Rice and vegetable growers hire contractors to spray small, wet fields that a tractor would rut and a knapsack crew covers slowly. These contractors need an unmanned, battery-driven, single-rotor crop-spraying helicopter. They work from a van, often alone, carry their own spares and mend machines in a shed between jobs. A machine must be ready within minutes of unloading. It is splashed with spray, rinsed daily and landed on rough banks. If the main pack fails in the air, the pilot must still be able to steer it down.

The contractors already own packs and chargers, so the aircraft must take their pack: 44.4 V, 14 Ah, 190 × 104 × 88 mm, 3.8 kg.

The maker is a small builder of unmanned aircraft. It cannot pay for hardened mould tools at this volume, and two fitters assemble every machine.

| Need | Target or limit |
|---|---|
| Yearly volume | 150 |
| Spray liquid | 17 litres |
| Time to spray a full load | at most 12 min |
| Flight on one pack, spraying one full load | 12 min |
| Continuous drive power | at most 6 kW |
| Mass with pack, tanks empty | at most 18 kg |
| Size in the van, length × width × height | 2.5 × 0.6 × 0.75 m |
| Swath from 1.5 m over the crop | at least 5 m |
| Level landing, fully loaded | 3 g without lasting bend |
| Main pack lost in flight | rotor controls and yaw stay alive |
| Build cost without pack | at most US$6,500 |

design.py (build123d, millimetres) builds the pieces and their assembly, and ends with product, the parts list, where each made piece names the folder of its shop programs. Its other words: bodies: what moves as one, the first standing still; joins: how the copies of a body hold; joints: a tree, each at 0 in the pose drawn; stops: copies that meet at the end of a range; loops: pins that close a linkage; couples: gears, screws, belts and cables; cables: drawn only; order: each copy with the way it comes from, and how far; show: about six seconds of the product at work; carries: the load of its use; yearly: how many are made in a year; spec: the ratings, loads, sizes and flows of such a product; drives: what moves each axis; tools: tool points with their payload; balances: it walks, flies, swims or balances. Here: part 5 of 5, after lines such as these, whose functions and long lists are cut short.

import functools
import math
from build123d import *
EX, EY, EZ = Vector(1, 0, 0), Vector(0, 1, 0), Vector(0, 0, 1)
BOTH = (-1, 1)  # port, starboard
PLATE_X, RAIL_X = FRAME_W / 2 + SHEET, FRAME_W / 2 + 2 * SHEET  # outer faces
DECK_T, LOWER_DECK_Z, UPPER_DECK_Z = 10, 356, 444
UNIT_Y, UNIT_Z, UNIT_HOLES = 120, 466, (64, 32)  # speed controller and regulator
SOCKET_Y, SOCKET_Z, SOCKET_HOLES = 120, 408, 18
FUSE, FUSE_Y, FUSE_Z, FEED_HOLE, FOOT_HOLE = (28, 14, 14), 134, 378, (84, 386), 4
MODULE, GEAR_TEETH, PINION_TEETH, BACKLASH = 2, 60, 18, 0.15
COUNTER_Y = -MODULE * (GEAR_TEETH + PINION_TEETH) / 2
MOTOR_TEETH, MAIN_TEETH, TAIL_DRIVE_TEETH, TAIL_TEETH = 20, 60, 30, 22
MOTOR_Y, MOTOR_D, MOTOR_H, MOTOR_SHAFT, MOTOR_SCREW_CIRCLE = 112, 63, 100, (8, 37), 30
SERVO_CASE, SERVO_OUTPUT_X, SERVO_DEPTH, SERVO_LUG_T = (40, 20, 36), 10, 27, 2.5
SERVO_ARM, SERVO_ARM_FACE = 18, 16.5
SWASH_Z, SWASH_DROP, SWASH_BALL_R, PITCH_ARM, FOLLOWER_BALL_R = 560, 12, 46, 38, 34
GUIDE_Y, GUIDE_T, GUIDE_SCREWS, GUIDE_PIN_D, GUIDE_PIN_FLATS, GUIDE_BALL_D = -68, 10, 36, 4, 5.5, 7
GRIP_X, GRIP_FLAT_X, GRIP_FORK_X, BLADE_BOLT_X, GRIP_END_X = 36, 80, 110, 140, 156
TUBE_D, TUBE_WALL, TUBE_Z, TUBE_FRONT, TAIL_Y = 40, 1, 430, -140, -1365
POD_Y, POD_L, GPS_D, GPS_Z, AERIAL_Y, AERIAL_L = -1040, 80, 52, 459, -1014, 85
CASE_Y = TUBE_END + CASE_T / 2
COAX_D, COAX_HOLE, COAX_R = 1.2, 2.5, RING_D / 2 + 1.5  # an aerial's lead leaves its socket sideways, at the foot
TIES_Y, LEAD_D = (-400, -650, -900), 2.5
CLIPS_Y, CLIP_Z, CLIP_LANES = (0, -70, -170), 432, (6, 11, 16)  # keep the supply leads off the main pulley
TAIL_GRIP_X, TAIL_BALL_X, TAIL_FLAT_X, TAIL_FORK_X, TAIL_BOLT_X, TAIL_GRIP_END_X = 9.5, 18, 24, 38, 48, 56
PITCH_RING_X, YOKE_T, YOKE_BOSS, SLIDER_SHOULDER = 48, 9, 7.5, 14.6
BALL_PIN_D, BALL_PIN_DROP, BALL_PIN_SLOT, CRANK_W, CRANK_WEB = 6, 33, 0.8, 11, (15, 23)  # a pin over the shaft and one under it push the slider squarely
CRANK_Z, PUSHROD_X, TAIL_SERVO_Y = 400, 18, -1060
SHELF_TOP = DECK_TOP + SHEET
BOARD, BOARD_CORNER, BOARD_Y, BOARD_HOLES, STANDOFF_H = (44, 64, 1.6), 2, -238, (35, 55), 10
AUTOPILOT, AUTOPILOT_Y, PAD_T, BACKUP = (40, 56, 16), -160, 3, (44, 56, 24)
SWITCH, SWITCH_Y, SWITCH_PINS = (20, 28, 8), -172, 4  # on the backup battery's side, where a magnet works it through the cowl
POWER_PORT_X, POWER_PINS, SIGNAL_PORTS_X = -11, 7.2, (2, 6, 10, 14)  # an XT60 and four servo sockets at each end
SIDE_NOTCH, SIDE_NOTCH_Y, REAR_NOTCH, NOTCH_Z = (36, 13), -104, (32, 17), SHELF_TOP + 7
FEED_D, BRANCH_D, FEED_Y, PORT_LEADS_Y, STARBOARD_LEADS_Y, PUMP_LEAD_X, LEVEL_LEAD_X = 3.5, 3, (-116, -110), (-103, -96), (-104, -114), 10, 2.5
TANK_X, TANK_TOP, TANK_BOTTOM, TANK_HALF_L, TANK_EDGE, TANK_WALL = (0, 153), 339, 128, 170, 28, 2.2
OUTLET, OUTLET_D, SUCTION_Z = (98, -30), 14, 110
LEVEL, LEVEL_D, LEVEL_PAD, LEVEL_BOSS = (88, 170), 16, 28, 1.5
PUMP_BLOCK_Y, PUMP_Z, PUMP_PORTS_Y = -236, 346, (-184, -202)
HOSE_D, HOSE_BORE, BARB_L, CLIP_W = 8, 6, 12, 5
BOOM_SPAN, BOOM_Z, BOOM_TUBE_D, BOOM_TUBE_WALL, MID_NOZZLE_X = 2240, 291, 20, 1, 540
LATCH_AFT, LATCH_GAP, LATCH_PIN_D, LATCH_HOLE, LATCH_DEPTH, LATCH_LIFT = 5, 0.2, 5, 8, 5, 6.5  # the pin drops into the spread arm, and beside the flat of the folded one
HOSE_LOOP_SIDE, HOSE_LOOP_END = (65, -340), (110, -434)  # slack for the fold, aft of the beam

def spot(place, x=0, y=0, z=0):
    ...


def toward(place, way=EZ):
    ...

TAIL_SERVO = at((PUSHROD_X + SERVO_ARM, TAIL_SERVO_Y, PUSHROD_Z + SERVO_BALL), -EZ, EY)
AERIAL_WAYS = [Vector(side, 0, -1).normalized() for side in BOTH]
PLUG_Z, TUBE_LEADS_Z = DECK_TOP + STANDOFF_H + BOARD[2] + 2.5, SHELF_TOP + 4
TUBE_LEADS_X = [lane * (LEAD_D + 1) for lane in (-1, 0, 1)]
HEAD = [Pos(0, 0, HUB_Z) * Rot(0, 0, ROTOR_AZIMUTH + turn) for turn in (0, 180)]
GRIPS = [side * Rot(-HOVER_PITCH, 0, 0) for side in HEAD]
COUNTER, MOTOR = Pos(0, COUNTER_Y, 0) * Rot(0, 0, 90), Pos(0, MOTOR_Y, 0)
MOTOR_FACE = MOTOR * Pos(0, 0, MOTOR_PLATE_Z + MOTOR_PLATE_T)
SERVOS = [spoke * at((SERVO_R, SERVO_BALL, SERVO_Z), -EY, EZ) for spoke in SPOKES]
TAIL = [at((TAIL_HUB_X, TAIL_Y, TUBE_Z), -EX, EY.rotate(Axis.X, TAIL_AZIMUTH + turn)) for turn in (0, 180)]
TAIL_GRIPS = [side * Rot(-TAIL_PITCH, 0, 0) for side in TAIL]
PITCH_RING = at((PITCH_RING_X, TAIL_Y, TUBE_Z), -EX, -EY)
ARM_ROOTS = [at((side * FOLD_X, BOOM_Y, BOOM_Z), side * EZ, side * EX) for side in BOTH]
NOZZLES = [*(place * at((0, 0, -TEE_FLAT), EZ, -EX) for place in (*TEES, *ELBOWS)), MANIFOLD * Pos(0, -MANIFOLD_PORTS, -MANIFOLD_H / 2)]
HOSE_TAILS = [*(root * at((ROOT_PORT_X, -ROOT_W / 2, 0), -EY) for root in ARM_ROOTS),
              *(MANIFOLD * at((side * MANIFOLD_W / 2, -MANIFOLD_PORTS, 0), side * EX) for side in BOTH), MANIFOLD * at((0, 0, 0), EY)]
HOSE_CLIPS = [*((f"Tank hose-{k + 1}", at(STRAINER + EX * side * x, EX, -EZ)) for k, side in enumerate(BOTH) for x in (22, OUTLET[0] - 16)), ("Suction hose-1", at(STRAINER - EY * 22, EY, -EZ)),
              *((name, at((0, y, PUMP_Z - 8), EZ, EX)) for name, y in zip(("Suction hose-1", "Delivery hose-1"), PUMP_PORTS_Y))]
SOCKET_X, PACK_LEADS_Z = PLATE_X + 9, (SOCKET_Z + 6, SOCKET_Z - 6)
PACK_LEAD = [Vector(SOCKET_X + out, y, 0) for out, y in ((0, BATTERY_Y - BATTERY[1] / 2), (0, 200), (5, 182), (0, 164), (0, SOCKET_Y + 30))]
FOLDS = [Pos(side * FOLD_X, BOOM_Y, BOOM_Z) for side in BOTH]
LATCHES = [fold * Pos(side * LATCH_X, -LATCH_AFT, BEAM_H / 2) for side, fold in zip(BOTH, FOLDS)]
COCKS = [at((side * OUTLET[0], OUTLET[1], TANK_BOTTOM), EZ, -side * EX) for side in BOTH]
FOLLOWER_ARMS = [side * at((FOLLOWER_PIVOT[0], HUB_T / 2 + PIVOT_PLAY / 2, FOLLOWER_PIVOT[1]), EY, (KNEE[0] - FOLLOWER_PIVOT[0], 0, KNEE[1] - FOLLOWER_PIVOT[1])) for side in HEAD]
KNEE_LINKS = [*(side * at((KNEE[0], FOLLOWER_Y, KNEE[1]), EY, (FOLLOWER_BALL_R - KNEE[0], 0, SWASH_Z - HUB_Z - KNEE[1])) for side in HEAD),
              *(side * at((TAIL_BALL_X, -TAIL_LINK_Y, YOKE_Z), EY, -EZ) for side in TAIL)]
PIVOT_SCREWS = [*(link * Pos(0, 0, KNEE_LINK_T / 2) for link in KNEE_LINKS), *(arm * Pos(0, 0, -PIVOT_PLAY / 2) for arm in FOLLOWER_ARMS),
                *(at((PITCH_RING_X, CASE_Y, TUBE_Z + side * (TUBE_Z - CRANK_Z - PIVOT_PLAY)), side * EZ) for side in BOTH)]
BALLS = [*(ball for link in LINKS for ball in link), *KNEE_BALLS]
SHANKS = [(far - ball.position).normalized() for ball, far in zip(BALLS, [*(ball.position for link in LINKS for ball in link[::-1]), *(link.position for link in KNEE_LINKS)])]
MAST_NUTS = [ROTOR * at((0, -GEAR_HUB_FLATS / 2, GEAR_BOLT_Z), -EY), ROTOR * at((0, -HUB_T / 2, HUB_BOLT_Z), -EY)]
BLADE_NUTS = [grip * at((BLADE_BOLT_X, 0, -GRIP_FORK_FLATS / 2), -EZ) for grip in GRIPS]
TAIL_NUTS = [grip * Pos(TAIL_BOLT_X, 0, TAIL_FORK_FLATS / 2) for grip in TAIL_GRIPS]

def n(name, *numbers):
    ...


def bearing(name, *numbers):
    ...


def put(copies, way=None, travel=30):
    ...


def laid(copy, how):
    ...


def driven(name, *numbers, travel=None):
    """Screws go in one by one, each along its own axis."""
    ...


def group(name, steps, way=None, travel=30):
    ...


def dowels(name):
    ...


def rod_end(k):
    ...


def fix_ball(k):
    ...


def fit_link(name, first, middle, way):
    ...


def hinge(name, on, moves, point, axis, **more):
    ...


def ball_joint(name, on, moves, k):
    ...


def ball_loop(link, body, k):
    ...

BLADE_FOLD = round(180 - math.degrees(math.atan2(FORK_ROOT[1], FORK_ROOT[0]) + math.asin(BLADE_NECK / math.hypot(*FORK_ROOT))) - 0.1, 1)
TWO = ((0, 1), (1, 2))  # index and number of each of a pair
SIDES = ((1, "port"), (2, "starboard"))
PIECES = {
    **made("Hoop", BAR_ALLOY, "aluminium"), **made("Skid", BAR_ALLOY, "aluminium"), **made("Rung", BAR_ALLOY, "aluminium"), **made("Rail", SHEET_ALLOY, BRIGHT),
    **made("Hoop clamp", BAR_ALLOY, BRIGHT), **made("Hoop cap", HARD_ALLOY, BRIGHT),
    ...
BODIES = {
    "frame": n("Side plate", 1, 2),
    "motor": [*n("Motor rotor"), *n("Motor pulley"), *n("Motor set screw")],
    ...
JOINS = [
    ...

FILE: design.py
    *([f"{name} seal-1", "Cowl gasket-1", "glue"] for name in ("Port", "Starboard", "Rear")),
    *([f"Aerial-{j}", "Tail pod-1", "glue"] for j in (1, 2)),
    *([f"Standoff-{k}", "Shelf-1", "press"] for k in (1, 2, 3, 4)),
    *([f"Battery strap-{j}", other, "tie"] for j in (1, 2) for other in ("Battery-1", "Battery tray-1")),
    *([pad, "Battery tray-1", "glue"] for pad in ("Battery pad-1", "Battery bumper-1", "Battery bumper-2")),
    *([f"Cable clip-{k + 1}", "Side plate-1", "snap"] for k in range(len(CLIPS_Y))), ["Fuse holder-1", "Rail-2", "snap"],
    *([f"Latch body-{j}", "Spray beam-1", "press"] for j in (1, 2)),
    ["Battery plug-1", "Battery socket-1", "press"],  # sprung contacts hold it, and a hand pulls it
    *([f"Lead sleeve-{j}", other, "glue"] for j in (1, 2) for other in ("Battery-1", "Battery plug-1")),  # self-adhesive, wrapped round the leads from case to plug
    ["Canopy left-1", "Canopy right-1", "weld"],  # solvent-welded over a tape along ridge and keel
    *([f"Tank saddle-{k + 1}", f"Hoop-{k // 4 + 1}", "glue"] for k in range(8)),
    *(join for j, tank in ((1, "Tank left-1"), (2, "Tank right-1")) for join in (
        [f"Tank strap-{j}", tank, "tie"], [f"Tank strap-{j}", "Hoop-1", "tie"], [f"Tank strap-{j}", "Hoop-2", "tie"], [f"Filler neck-{j}", tank, "weld"], [f"Tank outlet-{j}", tank, "press"], [f"Level switch-{j}", tank, "snap"],  # the outlet's grommet is lipped too
        [f"Tank hose-{j}", f"Tank outlet-{j}", "press"], [f"Tank hose-{j}", "Strainer-1", "press"])),
    ["Suction hose-1", "Strainer-1", "press"], ["Suction hose-1", "Pump-1", "press"], ["Delivery hose-1", "Pump-1", "press"], ["Delivery hose-1", "Hose tail-5", "press"],  # over barbs
    *([f"Hose clip-{k + 1}", name, "clamp"] for k, (name, _) in enumerate(HOSE_CLIPS)),
    *(join for j, tube in ((1, "Port tube-1"), (2, "Starboard tube-1")) for join in (
        [f"Inner tube-{j}", f"Arm root-{j}", "glue"], [f"Inner tube-{j}", f"Nozzle tee-{j}", "glue"], [tube, f"Nozzle tee-{j}", "glue"], [tube, f"Nozzle elbow-{j}", "glue"],
        [f"Arm ferrule-{j}", f"Inner tube-{j}", "glue"], [f"Inner liner-{j}", f"Arm root-{j}", "glue"], [f"Inner liner-{j}", f"Nozzle tee-{j}", "glue"],
        [f"Outer liner-{j}", f"Nozzle tee-{j}", "glue"], [f"Outer liner-{j}", f"Nozzle elbow-{j}", "glue"])),  # epoxy; every wetted thread is bedded in sealant
    *([f"Cable tie-{k + 1}", "Tail tube-1", "tie"] for k in range(len(TIES_Y))),
]

JOINTS = [
    hinge("main rotor", "frame", "rotor", (0, 0, UPPER_DECK_Z), -EZ),
    hinge("countershaft", "frame", "countershaft", (0, COUNTER_Y, UPPER_DECK_Z), EZ),
    hinge("motor", "frame", "motor", MOTOR_FACE.position, EZ),
    hinge("tail rotor", "frame", "tail rotor", (0, TAIL_Y, TUBE_Z), EX),

    *(hinge(f"servo {k + 1}", "frame", f"servo arm {k + 1}", SERVOS[k].position, toward(SERVOS[k]), range=[-34, 34]) for k in range(3)),
    *(ball_joint(f"servo link {k + 1}", f"servo arm {k + 1}", f"servo link {k + 1}", 2 * k) for k in range(3)),
    {"name": "collective", "type": "slide", "on": "rotor", "moves": "uniball", "at": [0, 0, SWASH_Z], "axis": [0, 0, 1], "range": [-10.2, 10.2]},
    {"name": "cyclic", "type": "ball", "on": "uniball", "moves": "turning ring", "at": [0, 0, SWASH_Z], "axis": [0, 0, 1], "range": {"tilt": [-9, 9], "lean": [-9, 9], "turn": [-3, 3]}},
    {"name": "guide ball", "type": "slide", "on": "fixed ring", "moves": "guide ball", "at": [0, GUIDE_Y, SWASH_Z - SWASH_DROP], "axis": [0, 1, 0], "range": [-2.8, 1.1]},
    hinge("swash turn", "turning ring", "fixed ring", (0, 0, SWASH_Z), EZ),
    *(joint for k, j in TWO for joint in (
        hinge(f"blade pitch {j}", "rotor", f"grip {j}", spot(GRIPS[k], GRIP_X), toward(GRIPS[k], -EX), range=[-16, 16]),  # about the 6 degrees of hover
        hinge(f"blade fold {j}", f"grip {j}", f"blade {j}", spot(GRIPS[k], BLADE_BOLT_X), toward(GRIPS[k]), range=[-BLADE_FOLD, BLADE_FOLD], holds_by=[f"Blade spacer-{2 * j}", f"Main grip-{j}"]),
        ball_joint(f"pitch link {j}", "turning ring", f"pitch link {j}", 6 + 2 * k),
        hinge(f"follower {j}", "rotor", f"follower arm {j}", FOLLOWER_ARMS[k].position, toward(FOLLOWER_ARMS[k]), range=[-25, 25]),
        hinge(f"follower knee {j}", f"follower arm {j}", f"follower link {j}", KNEE_LINKS[k].position, toward(KNEE_LINKS[k]), range=[-30, 30]))),
    hinge("tail servo", "frame", "tail servo arm", TAIL_SERVO.position, toward(TAIL_SERVO), range=[-21, 18]),
    ball_joint("pushrod", "tail servo arm", "pushrod", 10),
    hinge("bellcrank", "frame", "bellcrank", (PITCH_RING_X, CASE_Y, CRANK_Z), EZ, range=[-11, 12.6]),
    {"name": "slider", "type": "turn-slide", "on": "tail rotor", "moves": "slider", "at": [PITCH_RING_X, TAIL_Y, TUBE_Z], "axis": [-1, 0, 0], "range": {"slide": [-5.5, 4.8], "turn": [-6, 6]}},
    {"name": "pitch ring", "type": "slide", "on": "frame", "moves": "pitch ring", "at": list(PITCH_RING.position), "axis": [-1, 0, 0], "range": [-5.5, 4.8]},
    *(joint for k, j in TWO for joint in (
        hinge(f"tail pitch {j}", "tail rotor", f"tail grip {j}", spot(TAIL_GRIPS[k], TAIL_GRIP_X), toward(TAIL_GRIPS[k], -EX), range=[-22, 20]),  # -15 to +25 degrees of pitch
        hinge(f"tail link {j}", "slider", f"tail link {j}", KNEE_LINKS[2 + k].position, toward(KNEE_LINKS[2 + k]), range=[-6, 6]))),
    *(joint for j, side in SIDES for joint in (
        {"name": f"{side} latch", "type": "slide", "on": "frame", "moves": f"{side} latch", "at": list(LATCHES[j - 1].position), "axis": [0, 0, 1], "range": [0, LATCH_LIFT]},
        hinge(f"{side} fold", "frame", f"{side} arm", FOLDS[j - 1].position, toward(ARM_ROOTS[j - 1], -EZ), range=[0, 90], after={f"{side} latch": LATCH_LIFT}, holds_by=[f"Latch pin-{j}", f"Arm root-{j}"]),
        hinge(f"{side} cock", "frame", f"{side} cock", COCKS[j - 1].position, EZ, range=[0, 90], holds_by=[f"Cock plug-{j}", f"Tank outlet-{j}"]))),
]

LOOPS = [
    *(ball_loop(f"servo link {k + 1}", "fixed ring", 2 * k + 1) for k in range(3)),
    {"between": ["frame", "guide ball"], "at": [0, GUIDE_Y, SWASH_Z - SWASH_DROP], "axis": [0, 1, 0], "type": "slot", "along": [0, 0, 1]},
    *(loop for k, j in TWO for loop in (ball_loop(f"pitch link {j}", f"grip {j}", 7 + 2 * k), ball_loop(f"follower link {j}", "turning ring", 16 + k), ball_loop(f"tail link {j}", f"tail grip {j}", 18 + k))),
    ball_loop("pushrod", "bellcrank", 11),
    {"between": ["slider", "pitch ring"], "at": list(PITCH_RING.position), "axis": [1, 0, 0]},
    {"between": ["bellcrank", "pitch ring"], "at": [PITCH_RING_X, TAIL_Y, TUBE_Z - BALL_PIN_DROP], "axis": [0, 0, 1], "type": "slot", "along": [0, 1, 0]},
]


def grip_steps(name, prefix, thrust, place, j, reach):
    """A grip goes onto its spindle with the inner bearing in it; thrust bearing, shim and outer bearing follow through the fork."""
    out = toward(place, EX)
    return [*group(f"{name.lower()} {j}", [put(f"{name}-{j}"), put(bearing(prefix, 2 * j - 1), -out, 10), *dowels(f"{name}-{j}")], out, reach),
            put([f"{thrust} cage-{j}", f"{thrust} race-{j}"], out, reach), put(f"{thrust} shim-{j}", out, reach), put(bearing(prefix, 2 * j), out, reach)]


def blade_steps(name, prefix, place, j):
    """Bush and spacers go onto a blade, and the blade into its fork."""
    return group(f"{name.lower()} {j}", [put(f"{name}-{j}"), put(f"{prefix} bush-{j}", toward(place), 26), put(f"{prefix} spacer-{2 * j - 1}", -toward(place), 8), put(f"{prefix} spacer-{2 * j}", toward(place), 8)],
                 toward(place, EX), 46)


ORDER = [
    # Drive and frame, built on the bench
    put("Lower deck-1"), *dowels("Lower deck-1"), put(bearing("Mast", 1), EZ, 10), put(bearing("Counter", 1), EZ, 10),
    *group("main gear", [put("Gear hub-1"), put("Main gear-1", -EZ), *driven("Gear screw")], EZ),
    *group("countershaft", [
        put("Countershaft-1"), put("Key-1", toward(COUNTER, EX), 6), put("Pinion-1", -EZ, 35),
        *group("main pulley", [put("Main pulley-1"), put("One-way clutch-1", EZ)], EZ, 60),
        put("Tail drive pulley-1", EZ), *driven("Pulley set screw"), put("Tail drive flange-1", EZ)], EZ, 40),
    laid("Main belt-1", "wound"), laid("Tail belt-1", "wound"),  # closed belts, laid on slack; the tail belt is drawn through its tube later
    *group("upper deck", [
        put("Upper deck-1"), *dowels("Upper deck-1"), put(bearing("Mast", 2), -EZ, 10), put(bearing("Counter", 2), -EZ, 10),
        *(step for k in range(3) for step in (
            *group(f"servo {k + 1}", [put(f"Servo mount-{k + 1}"), *dowels(f"Servo mount-{k + 1}"), put([f"Servo case-{k + 1}", f"Servo output-{k + 1}"], toward(SERVOS[k]), 35),
                                      *driven("Servo screw", *range(4 * k + 1, 4 * k + 5))], EZ, 70),
            *driven("Mount screw", 2 * k + 1, 2 * k + 2))),
        *group("top block", [put("Top block-1"), put(bearing("Mast", 3), EZ, 10)], EZ), *driven("Mount screw", *range(7, 13))], EZ),
    put("Mast-1", EZ, 170), *driven("Mast bolt", 1), put("Mast nut-1", toward(MAST_NUTS[0]), 11),
    *group("swashplate", [
        put("Turning ring-1"), put(["Uniball-1", "Uniball race-1"], EZ, 15),
        *group("fixed ring", [put("Fixed ring-1"), put(bearing("Swash", 1), -EZ, 10), put(n("Keeper washer", 1, 2, 3), -EZ, 5), *driven("Keeper screw")], -EZ, 15), put("Swash circlip-1", -EZ, 8)], EZ, 85),
    *(step for k in range(3) for step in fit_link(f"servo link {k + 1}", 2 * k, [put(f"Link rod-{k + 1}")], toward(BALLS[2 * k]) + toward(BALLS[2 * k + 1]))),
    *group("guide", [put("Swash guide-1"), put("Guide ball-1", EZ, 32)], -EY, 16), *driven("Guide screw"),
    *group("port plate", [put("Side plate-1"), put("Regulator-1", -EX), *driven("Unit screw", 1, 2, 3, 4), put("Canopy post-1", -EX), put("Post nut-1", EX, 10), put(n("Cable clip", 1, 2, 3), -EX),
                          put("Feed grommet-1", -EX, 8)], -EX, 40),
    *driven("Frame screw", 1, 2), put(n("Tube clamp", 1, 2), EX, 40), *driven("Frame screw", 3, 4),
    {"group": "motor", "steps": [put(["Motor stator-1", "Motor rotor-1"]), put("Motor plate-1", -EZ, 45), *driven("Motor screw"), put("Motor pulley-1", -EZ), *driven("Motor set screw")]},
    {"put": ["@motor"], "path": [[0, -16, 0], [2.2, 0, 0], [0, 0, 100]]},  # down into the slack belt, then forward to tension it
    *driven("Frame screw", 5, 6),
    *group("starboard plate", [put("Side plate-2"), put("Speed controller-1", EX), put("Battery socket-1", EX), *driven("Unit screw", *range(5, 11)),
                               put("Canopy post-3", EX), put("Post nut-2", -EX, 10), put("Feed grommet-2", EX, 8)], EX, 40),
    *driven("Frame screw", *range(7, 13)), put("Canopy post-2", -EX, 12), put("Canopy post-4", EX, 12),
    # Rails, each from its side, and the landing gear from below
    *group("port rail", [put("Rail-1"), put(n("Hoop clamp", 1, 2), EX), *driven("Hoop clamp screw", 1, 2, 3, 4)], -EX, 40), *driven("Rail screw", 1, 2, 3),
    *group("pump", [put("Cross block-3"), put("Pump-1", EZ, 50), *driven("Pump screw")], -EZ, 130), put(n("Cross block", 1, 2, 4), EX), *driven("Block screw", *range(1, 9)),
    *group("starboard rail", [put("Rail-2"), put(n("Hoop clamp", 3, 4), -EX), *driven("Hoop clamp screw", 5, 6, 7, 8), put("Fuse holder-1", EX, 10)], EX, 40),
    *driven("Rail screw", 4, 5, 6), *driven("Block screw", *range(9, 17)), put("Frame spacer-1", EY), *driven("Spacer screw"), put("Frame spacer-2", -EY),
    put("Battery tray-1", EZ), *driven("Tray screw"),
    *group("landing gear", [put("Hoop-1"), put(n("Rung", 1, 2), -EY), put("Hoop-2", -EY), put(n("Skid", 1, 2), -EZ), put(n("Skid plug", 1, 2), -EY)], -EZ, 90),
    put(n("Hoop cap", 1, 2, 3, 4), -EZ), *driven("Hoop cap screw"), put(n("Tank saddle", *range(1, 9)), -EZ),
    # Tail
    put("Tail tube-1", -EY, 1260), *driven("Pinch screw", 1, 2),
    put("Brace collar-1", -EY, 400), *driven("Pinch screw", 3),
    *(step for k, j in TWO for step in fit_link(f"brace {j}", 12 + 2 * k, [put(f"Brace-{j}"), put(f"Brace end-{2 * j - 1}", -SHANKS[12 + 2 * k], 18), put(f"Brace end-{2 * j}", -SHANKS[13 + 2 * k], 18)], BOTH[k] * EX)),
    *group("tail pod", [put("Tail pod-1"), put(["Tail servo case-1", "Tail servo output-1"], -EZ, 35), put(n("Pod servo screw", 1, 2, 3, 4), -EZ, 12), put("Satellite puck-1", EZ), put("Receiver-1", -EX),
                        *(put(f"Aerial-{j}", AERIAL_WAYS[k], 12) for k, j in TWO)], -EY, 400),
    *driven("Pod screw"), put("Pod nut-1", EX, 9),
    put("Guard collar-1", -EY, 190), put("Tail guard-1", -EX), *driven("Guard screw"),
    put("Case collar-1", -EY, 60), *driven("Pinch screw", 4), *dowels("Case collar-1"),
    *group("tail shaft", [put("Tail shaft-1"), put("Tail pulley-1", -EX, 40), *driven("Tail set screw", 1)], -EX, 140), put("Tail flange-1", EX, 105),
    *(step for k, j in TWO for step in group(f"cheek {j}", [put(f"Case cheek-{j}"), put(bearing("Tail", j), -BOTH[k] * EX, 8)], BOTH[k] * EX, 90)), *driven("Cheek screw"),
    *group("slider", [put("Slider-1"), *group("pitch ring", [put("Pitch ring-1"), put(bearing("Slider", 1), -EX, 8)], EX), put("Yoke-1", EX, 20)], EX, 70),
    put("Bellcrank-1", EY, 50), *(put(f"{name}-{first + k}", BOTH[k] * EZ, 18) for name, first in (("Pivot screw", 7), ("Ball pin", 1)) for k in (0, 1)),
    *fit_link("pushrod", 10, [put("Pushrod-1")], -EZ),
    put("Tail hub-1", EX, 20), *driven("Tail set screw", 2),
    *(step for k, j in TWO for step in (
        *grip_steps("Tail grip", "Tail grip", "Tail thrust", TAIL_GRIPS[k], j, 40), put(f"Tail grip washer-{j}", toward(TAIL_GRIPS[k], EX)), *driven("Tail grip screw", j, travel=36),
        *group(f"tail link {j}", [put(f"Knee link-{2 + j}"), *rod_end(18 + k)], toward(TAIL[k], -EY), 12), put(f"Pivot screw-{2 + j}", toward(PIVOT_SCREWS[2 + k]), 13), fix_ball(18 + k),
        *blade_steps("Tail blade", "Tail", TAIL_GRIPS[k], j), *driven("Tail blade bolt", j), put(f"Tail nut-{j}", toward(TAIL_NUTS[k]), 8))),
    # Head
    put("Main hub-1", EZ, 40), *driven("Mast bolt", 2), put("Mast nut-2", toward(MAST_NUTS[1]), 10),
    *(put(f"Damper-{j}", toward(HEAD[k], EX), 18) for k, j in TWO), put("Spindle-1", toward(HEAD[0], EX), 135),
    *(step for k, j in TWO for step in (
        put(f"Damper shim-{j}", toward(HEAD[k], EX), 66), *grip_steps("Main grip", "Grip", "Thrust", GRIPS[k], j, 80), put(f"Spindle washer-{j}", toward(GRIPS[k], EX), 62), *driven("Spindle screw", j, travel=80),
        put(f"Pitch arm-{j}", toward(GRIPS[k], -EY)), *driven("Pitch arm screw", 2 * j - 1, 2 * j),
        *fit_link(f"pitch link {j}", 6 + 2 * k, [put(f"Link rod-{3 + j}")], toward(BALLS[6 + 2 * k]) + toward(BALLS[7 + 2 * k])),
        *group(f"follower {j}", [put(f"Knee link-{j}"), *rod_end(16 + k), put(f"Follower arm-{j}", toward(KNEE_LINKS[k])), put(f"Pivot screw-{j}", toward(KNEE_LINKS[k]), 14)], toward(KNEE_LINKS[k]), 12),
        put(f"Pivot screw-{4 + j}", toward(KNEE_LINKS[k]), 14), fix_ball(16 + k))),
    # Electronics
    *group("shelf", [put("Shelf-1"), put(n("Standoff", 1, 2, 3, 4), -EZ, 10), put("Spray board-1", EZ), *driven("Board screw"), put("Damping pad-1", EZ), put("Autopilot-1", EZ),
                     put("Backup battery-1", EZ), put("Backup switch-1", EX), put("Cowl gasket-1", EZ, 50), put(["Port seal-1", "Starboard seal-1", "Rear seal-1"], EZ)], EZ),
    *(laid(f"Cable tie-{k + 1}", "tied") for k in range(len(TIES_Y))), put("Cowl-1", EZ, 45), *driven("Cowl screw", travel=60),
    # Spray system
    *group("spray beam", [put("Spray beam-1"), put("Manifold-1", -EY), put("Hose tail-5", EY, 12)], -EY), *driven("Beam screw"),
    put("Hose tail-3", -EX, 8), put("Hose tail-4", EX, 8), put(["Nozzle body-5", "Nozzle tip-5"], -EZ, 10),
    *(step for k, side in enumerate(("port", "starboard")) for j, out in [(k + 1, BOTH[k] * EX)] for step in (
        *group(f"{side} arm", [put(f"Arm root-{j}"), put(f"Hose tail-{j}", -EY, 8), put(f"Inner liner-{j}", out), put(f"Inner tube-{j}", out, 380), put(f"Arm ferrule-{j}", out, 345), put(f"Nozzle tee-{j}", out),
                               put(f"Outer liner-{j}", out), put(f"{side.title()} tube-1", out, 580), put(f"Nozzle elbow-{j}", out), *driven("Fitting screw", 3 * j - 2, 3 * j - 1, 3 * j),
                               *(put([f"Nozzle body-{i}", f"Nozzle tip-{i}"], -EZ, 10) for i in (j, j + 2))], -EY),
        put(n("Friction washer", 2 * j - 1, 2 * j), -EY, 20), *driven("Fold bolt", j), put(f"Spring washer-{j}", -EZ, 14), put(f"Fold nut-{j}", -EZ, 14),
        put([f"Latch body-{j}", f"Latch pin-{j}"], EZ, 12))),
    *(step for j, side in ((1, "left"), (2, "right")) for step in (
        *group(f"tank {side}", [put(f"Tank {side}-1"), put([f"Tank outlet-{j}", f"Cock plug-{j}"], -EZ, 8), put(f"Level switch-{j}", -EY, 55), put([f"Filler neck-{j}", f"Tank cap-{j}"], EZ, 10)], -EZ, 370),
        laid(f"Tank strap-{j}", "tied"), put(f"Strap buckle-{j}", -EY, 10))),
    laid("Tank hose-1", "threaded"), put("Strainer-1", EX, 14), laid("Tank hose-2", "threaded"), laid("Suction hose-1", "threaded"), laid("Delivery hose-1", "threaded"),  # bent to reach, then pushed on
    *(laid(f"Hose clip-{k + 1}", "threaded") for k in range(len(HOSE_CLIPS))),  # slid on with their hoses, pinched last
    # Battery, canopy and blades
    put("Battery pad-1", EZ), put("Battery bumper-1", EY, 10), put("Battery bumper-2", -EY, 10), put("Battery-1", EZ), laid("Battery strap-1", "tied"), laid("Battery strap-2", "tied"), put("Battery plug-1", EY, 14), put(n("Lead sleeve", 1, 2), EX),
    *group("canopy", [put("Canopy left-1"), put("Canopy right-1", EX), put(n("Grommet", 1, 2), -EX, 8), put(n("Grommet", 3, 4), EX, 8)], EY, 560), *driven("Canopy screw"),
    *(step for k, j in TWO for step in (
        *blade_steps("Main blade", "Blade", GRIPS[k], j), *driven("Blade bolt", j), put(f"Blade nut-{j}", toward(BLADE_NUTS[k]), 12))),
]


def cable(d, finish, *corners):
    """A cable on the frame, bent round each corner."""
    points = [Vector(corner) for corner in corners]
    ways = [(b - a).normalized() for a, b in zip(points, points[1:])]
    rooms = [(b - a).length * (0.95 if k in (0, len(ways) - 1) else 0.49) for k, (a, b) in enumerate(zip(points, points[1:]))]
    through = [(points[0], ways[0])]
    for k, (before, after) in enumerate(zip(ways, ways[1:])):
        leg = min(7 * d * math.tan(math.radians(before.get_angle(after)) / 2), *rooms[k:k + 2])
        through += [(points[k + 1] - before * leg, before), (points[k + 1] + after * leg, after)]
    return {"d": d, "finish": finish, "through": [["frame", [round(v, 2) for v in point], [round(v, 4) for v in way]] for point, way in (*through, (points[-1], ways[-1]))]}


RED, BLUE, DARK = "red rubber", "blue rubber", "black rubber"
UNIT_REAR, UNIT_FRONT = UNIT_Y - 42, UNIT_Y + 42
PORT_Z, BACKUP_LEAD_Z = SHELF_TOP + PAD_T + 8, SHELF_TOP + PAD_T + AUTOPILOT[2] + 16
POWER_PINS_X = [POWER_PORT_X + side * POWER_PINS / 2 for side in BOTH]
SWITCH_PINS_X = [(BACKUP[0] + SWITCH[2] - side * SWITCH_PINS) / 2 for side in BOTH]
SWITCH_REAR, SWITCH_OUT_Z, BACKUP_BENDS_Y = SWITCH_Y - SWITCH[1] / 2, BACKUP_LEAD_Z - 8, (-205, -201)
PORTS_FRONT, PORTS_REAR = (AUTOPILOT_Y + side * (AUTOPILOT[1] / 2 - 3) for side in (1, -1))
BOARD_FRONT, BOARD_REAR = (BOARD_Y + side * (BOARD[1] / 2 - 1) for side in (1, -1))
SERVO_LEADS = [(spot(servo, -6, 0, -SERVO_DEPTH), spot(servo, -6, 0, -SERVO_DEPTH - 15)) for servo in SERVOS]


def into_autopilot(x, y):
    """In through a side seal, to the front socket at x."""
    return (x, y, NOTCH_Z), (x, PORTS_FRONT, PORT_Z)


def into_aerial(way):
    """Round the pod, and in at the side of the aerial's socket."""
    foot, out = Vector(0, AERIAL_Y, TUBE_Z) + way * COAX_R, EY.cross(way)
    return foot + out * 15, foot + out * 1.5


def along_the_clips(lane):
    """From the regulator to the first clip."""
    x = -PLATE_X - lane
    return (x, UNIT_REAR, 452), (x, 62, 452), (x, 30, CLIP_Z)


def down_the_tube(lane):
    """From a rear socket of the autopilot, under the spray board and along the top of the tail tube."""
    port, x, top = SIGNAL_PORTS_X[lane + 1], lane * 1.2 * LEAD_D, TUBE_Z + TUBE_D / 2 + LEAD_D / 2 + 0.1
    return ((port, PORTS_REAR, PORT_Z), (port, PORTS_REAR - 8, PORT_Z), (port, PORTS_REAR - 19, TUBE_LEADS_Z), (TUBE_LEADS_X[lane + 1], -250, TUBE_LEADS_Z),
            (TUBE_LEADS_X[lane + 1], -304, TUBE_LEADS_Z), (x, -350, top), (x, -925, top))


# Rails and leads, sleeved where they cross a plate's edge; signal and 12 V leads have all their cores in one sheath
#   44.4 V, 97 A in loaded hover, 122 A rated, held to 175 A by the speed controller: battery > anti-spark plug and socket, 200 A (the isolator) > speed controller, 200 A > three motor phases
#     nothing in the pack cuts the discharge: its monitor warns the pilot; socket > 10 A fuse > two 1 mm2 cores > regulator, 5 A
#   7.4 V, 20 A: regulator > two 2.5 mm2 cores > autopilot's front XT60
#     autopilot's servo rail > three swash servos and the tail servo (4 A stalled each), satellite puck and receiver (5 V from the autopilot); receiver > two coaxial leads > aerials
#   6.6 V, 20 A: backup battery > magnet switch (its isolator) > autopilot's rear XT60, which takes over through an ideal diode when the 7.4 V fails and keeps the controls alive for an autorotation
#   12 V, 5 A: regulator > spray board J1, fuse F1 > pump, 2.1 A, on J2, switched by Q1; the two level switches on J3; flow command from the autopilot on J4
#   Stop: the transmitter's cut switch, or a lost link, takes the throttle signal from the speed controller and the command from the pump
CABLES = [
    *(cable(6, finish, *(point + EZ * z for point in PACK_LEAD)) for finish, z in zip((RED, DARK), PACK_LEADS_Z)),
    *(cable(6, finish, (SOCKET_X, SOCKET_Y - 14, low), (SOCKET_X, y, low), (SOCKET_X + 4, y, high), (SOCKET_X + 4, UNIT_REAR, high))
      for finish, low, y, high in ((RED, SOCKET_Z + 6, 47, UNIT_Z + 6), (DARK, SOCKET_Z - 6, 41, UNIT_Z + 14))),
    *(cable(5, finish, (51 + 6 * k, UNIT_FRONT, 472), (51 + 6 * k, 218 + 6 * k, 472), (-6 * k, 218 + 6 * k, 464), (-6 * k, 170, 445.5), (-6 * k, MOTOR_Y + 36, 445.5))
      for k, finish in ((-1, RED), (0, BLUE), (1, DARK))),
    cable(LEAD_D, RED, (SOCKET_X, 128, SOCKET_Z - 12), (SOCKET_X, 128, FUSE_Z + FUSE[1] / 2)),
    cable(LEAD_D, RED, (50, FUSE_Y - FUSE[0] / 2, FUSE_Z), (62, FEED_HOLE[0] - 1.4, FEED_HOLE[1]), (-53, FEED_HOLE[0] - 1.4, FEED_HOLE[1]), (-53, FEED_HOLE[0] - 1.4, UNIT_Z - 22)),
    cable(LEAD_D, DARK, (50, 112, SOCKET_Z - 12), (50, 112, FEED_HOLE[1]), (56, FEED_HOLE[0] + 1.4, FEED_HOLE[1]), (-51, FEED_HOLE[0] + 1.4, FEED_HOLE[1]), (-49, 90, UNIT_Z - 22)),
    *(cable(FEED_D, finish, *along_the_clips(lane), (-PLATE_X - lane, -80, CLIP_Z), (-66, y, CLIP_Z - 5), (-66, y, NOTCH_Z), *into_autopilot(x, y))
      for finish, lane, x, y in zip((RED, DARK), CLIP_LANES[1:], POWER_PINS_X, FEED_Y)),
    *(cable(FEED_D, finish, (x, end, end_z), (x, y, end_z), (pin, y, pin_z), (pin, SWITCH_REAR, pin_z))
      for end, end_z, pin_z in ((AUTOPILOT_Y - BACKUP[1] / 2, BACKUP_LEAD_Z, BACKUP_LEAD_Z), (PORTS_REAR, PORT_Z, SWITCH_OUT_Z))
      for finish, x, pin, y in zip((RED, DARK), POWER_PINS_X, SWITCH_PINS_X, BACKUP_BENDS_Y)),
    cable(BRANCH_D, RED, *along_the_clips(CLIP_LANES[0]), (-PLATE_X - CLIP_LANES[0], -255, CLIP_Z), (-44, -304, 456), (-PUMP_LEAD_X, -304, PLUG_Z), (-PUMP_LEAD_X, BOARD_REAR, PLUG_Z)),
    cable(LEAD_D, DARK, (58, UNIT_REAR, 452), (58, 20, 452), (62, -30, 460), (58, STARBOARD_LEADS_Y[1], NOTCH_Z), *into_autopilot(SIGNAL_PORTS_X[3], STARBOARD_LEADS_Y[1])),
    cable(LEAD_D, DARK, *SERVO_LEADS[0], (54, STARBOARD_LEADS_Y[0], NOTCH_Z), *into_autopilot(SIGNAL_PORTS_X[2], STARBOARD_LEADS_Y[0])),
    cable(LEAD_D, DARK, *SERVO_LEADS[1], (-29, 66, 484), (-66, 22, 478), (-66, -40, 468), (-62, PORT_LEADS_Y[0], NOTCH_Z), *into_autopilot(SIGNAL_PORTS_X[0], PORT_LEADS_Y[0])),
    cable(LEAD_D, DARK, *SERVO_LEADS[2], (-54, PORT_LEADS_Y[1], NOTCH_Z), *into_autopilot(SIGNAL_PORTS_X[1], PORT_LEADS_Y[1])),
    cable(LEAD_D, DARK, *down_the_tube(0), (0, -960, GPS_Z + 4), (0, POD_Y + 5 + GPS_D / 2, GPS_Z + 4)),
    cable(LEAD_D, DARK, *down_the_tube(-1), (-18, -962, 450), (-22, -990, 448), (-27.5, -1018, TUBE_Z), (-27.5, POD_Y + 5, TUBE_Z)),
    cable(COAX_D, DARK, (-29, POD_Y + 5, 425), *into_aerial(AERIAL_WAYS[0])),
    cable(COAX_D, DARK, (-26, POD_Y + 5, 425), (-26, -1023, 425), (-22, -1023, 412), (-8, -1022, 402), *into_aerial(AERIAL_WAYS[1])),
    cable(LEAD_D, DARK, *down_the_tube(1), (18, -962, 450), (22, -990, 448), (PUSHROD_X + SERVO_ARM, -1014, 432), (PUSHROD_X + SERVO_ARM, TAIL_SERVO_Y + 30, 432)),
    cable(LEAD_D, DARK, (SIGNAL_PORTS_X[3], PORTS_REAR, PORT_Z), (SIGNAL_PORTS_X[3], PORTS_REAR - 6, PORT_Z), (9, BOARD_FRONT + 6, PLUG_Z), (9, BOARD_FRONT, PLUG_Z)),
    cable(BRANCH_D, RED, (8, PUMP_BLOCK_Y - 26, PUMP_Z + 24), (8, -292, PUMP_Z + 24), (38, -300, 415), (44, -304, PLUG_Z), (PUMP_LEAD_X, -304, PLUG_Z), (PUMP_LEAD_X, BOARD_REAR, PLUG_Z)),
    *(cable(LEAD_D, DARK, (side * LEVEL[0], -TANK_HALF_L - LEVEL_BOSS - 16, LEVEL[1]), (side * LEVEL[0], -204, LEVEL[1]), (side * 50, -206, 340), (side * 50, -312, 420),
            (side * 32, -314, PLUG_Z), (side * LEVEL_LEAD_X, -314, PLUG_Z), (side * LEVEL_LEAD_X, BOARD_REAR, PLUG_Z)) for side in BOTH),
    # Hoses that cross the arms' hinges
    *({"d": HOSE_D, "finish": "#dfe0b4 plastic", "through": [["frame", list(spot(HOSE_TAILS[2 + k], z=5 + BARB_L)), [BOTH[k], 0, 0]],
                                                             ["frame", [BOTH[k] * HOSE_LOOP_SIDE[0], HOSE_LOOP_SIDE[1], BOOM_Z], [0, -1, 0]],
                                                             ["frame", [BOTH[k] * HOSE_LOOP_END[0], HOSE_LOOP_END[1], BOOM_Z], [BOTH[k], 0, 0]],
                                                             [f"{side} arm", list(spot(HOSE_TAILS[k], z=5 + BARB_L)), [0, 1, 0]]]} for k, side in enumerate(("port", "starboard"))),
]


def flight(turns, rear, starboard, port, pedal, **more):
    return {"move": {"main rotor": 360 * turns, "servo 1": rear, "servo 2": starboard, "servo 3": port, "tail servo": pedal}, "seconds": 0.9, "steady": True, **more}


product = {
    "name": "Single-rotor crop-spraying helicopter, 17 litre class",
    "yearly": 150,
    "pieces": PIECES,
    "bodies": BODIES,
    "joins": JOINS,
    "joints": JOINTS,
    "loops": LOOPS,
    "couples": [
        {"follows": "countershaft", "drive": "main rotor", "ratio": GEAR_TEETH / PINION_TEETH, "between": ["Pinion-1", "Main gear-1"]},
        {"follows": "motor", "drive": "countershaft", "between": ["Motor pulley-1", "Main pulley-1"], "belt": "Main belt-1"},
        {"follows": "tail rotor", "drive": "countershaft", "ratio": TAIL_DRIVE_TEETH / TAIL_TEETH, "between": ["Tail pulley-1", "Tail drive pulley-1"], "belt": "Tail belt-1"},  # with a quarter twist
    ],
    "stops": [
        *({"joint": f"blade fold {j}", "at": end * BLADE_FOLD, "between": [f"Main blade-{j}", f"Main grip-{j}"]} for j in (1, 2) for end in BOTH),
        *({"joint": f"{side} fold", "at": end, "between": [f"Arm root-{j}", "Spray beam-1"]} for j, side in SIDES for end in (0, 90)),
    ],
    "drives": [
        {"joint": "main rotor", "by": ["Motor stator-1", "Motor rotor-1"], "rated": 31, "peak": 40, "speed": 7800, "brake": False},  # hover takes 24; the peak is the speed controller's 175 A
        *({"joint": f"servo {j}", "by": [f"Servo case-{j}", f"Servo output-{j}"], "rated": 1.2, "peak": 3.5, "speed": 600, "brake": False} for j in (1, 2, 3)),
        {"joint": "tail servo", "by": ["Tail servo case-1", "Tail servo output-1"], "rated": 1.2, "peak": 3.5, "speed": 600, "brake": False},
    ],
    "tools": [{"on": f"Tank {side}-1", "at": [k * sum(TANK_X) / 2, 0, 240], "payload_kg": 8.5} for k, side in zip(BOTH, ("left", "right"))],
    "balances": True,
    "cables": CABLES,
    "order": ORDER,
    "show": [
        flight(1, -12, -12, -12, 0), flight(2.5, 24, 24, 24, 15), flight(4, 20, -2, -2, 0), flight(5.5, 4, 20, -12, -16), flight(7, 0, 0, 0, 0),
        {"move": {"port latch": LATCH_LIFT, "starboard latch": LATCH_LIFT}, "seconds": 0.2}, {"move": {"port fold": 90, "starboard fold": 90}, "seconds": 0.9},
        {"move": {"port fold": 0, "starboard fold": 0}, "seconds": 0.7}, {"move": {"port latch": 0, "starboard latch": 0}, "seconds": 0.2},
    ],
    "carries": [{"on": [f"Tank {side}-1"], "newtons": 84} for side in ("left", "right")],
    "spec": {
        "grams": 14300,
        "size": [None, None, 650],
        "volts": 44.4, "watts": 6000, "run_hours": 0.2,
        "flows": [{"of": "water", "bar": 2.3, "in": [OUTLET[0], OUTLET[1], TANK_BOTTOM - 2], "out": list(spot(NOZZLES[4], z=-60)), "bore": 1,
                   "open": {"starboard cock": 0}, "shut": {"starboard cock": 90}}],
        "loads": [{"joint": "main rotor", "newton_metres": 31}, {"in": "Manifold-1", "bar": 4},
                  *({"on": f"Main blade-{j}", "newtons": 6000, "way": list(toward(GRIPS[k], EX)), "at": list(spot(GRIPS[k], 580))} for k, j in TWO)],  # centrifugal, with overspeed; 4.5 kN at 1300 rpm
    },
}
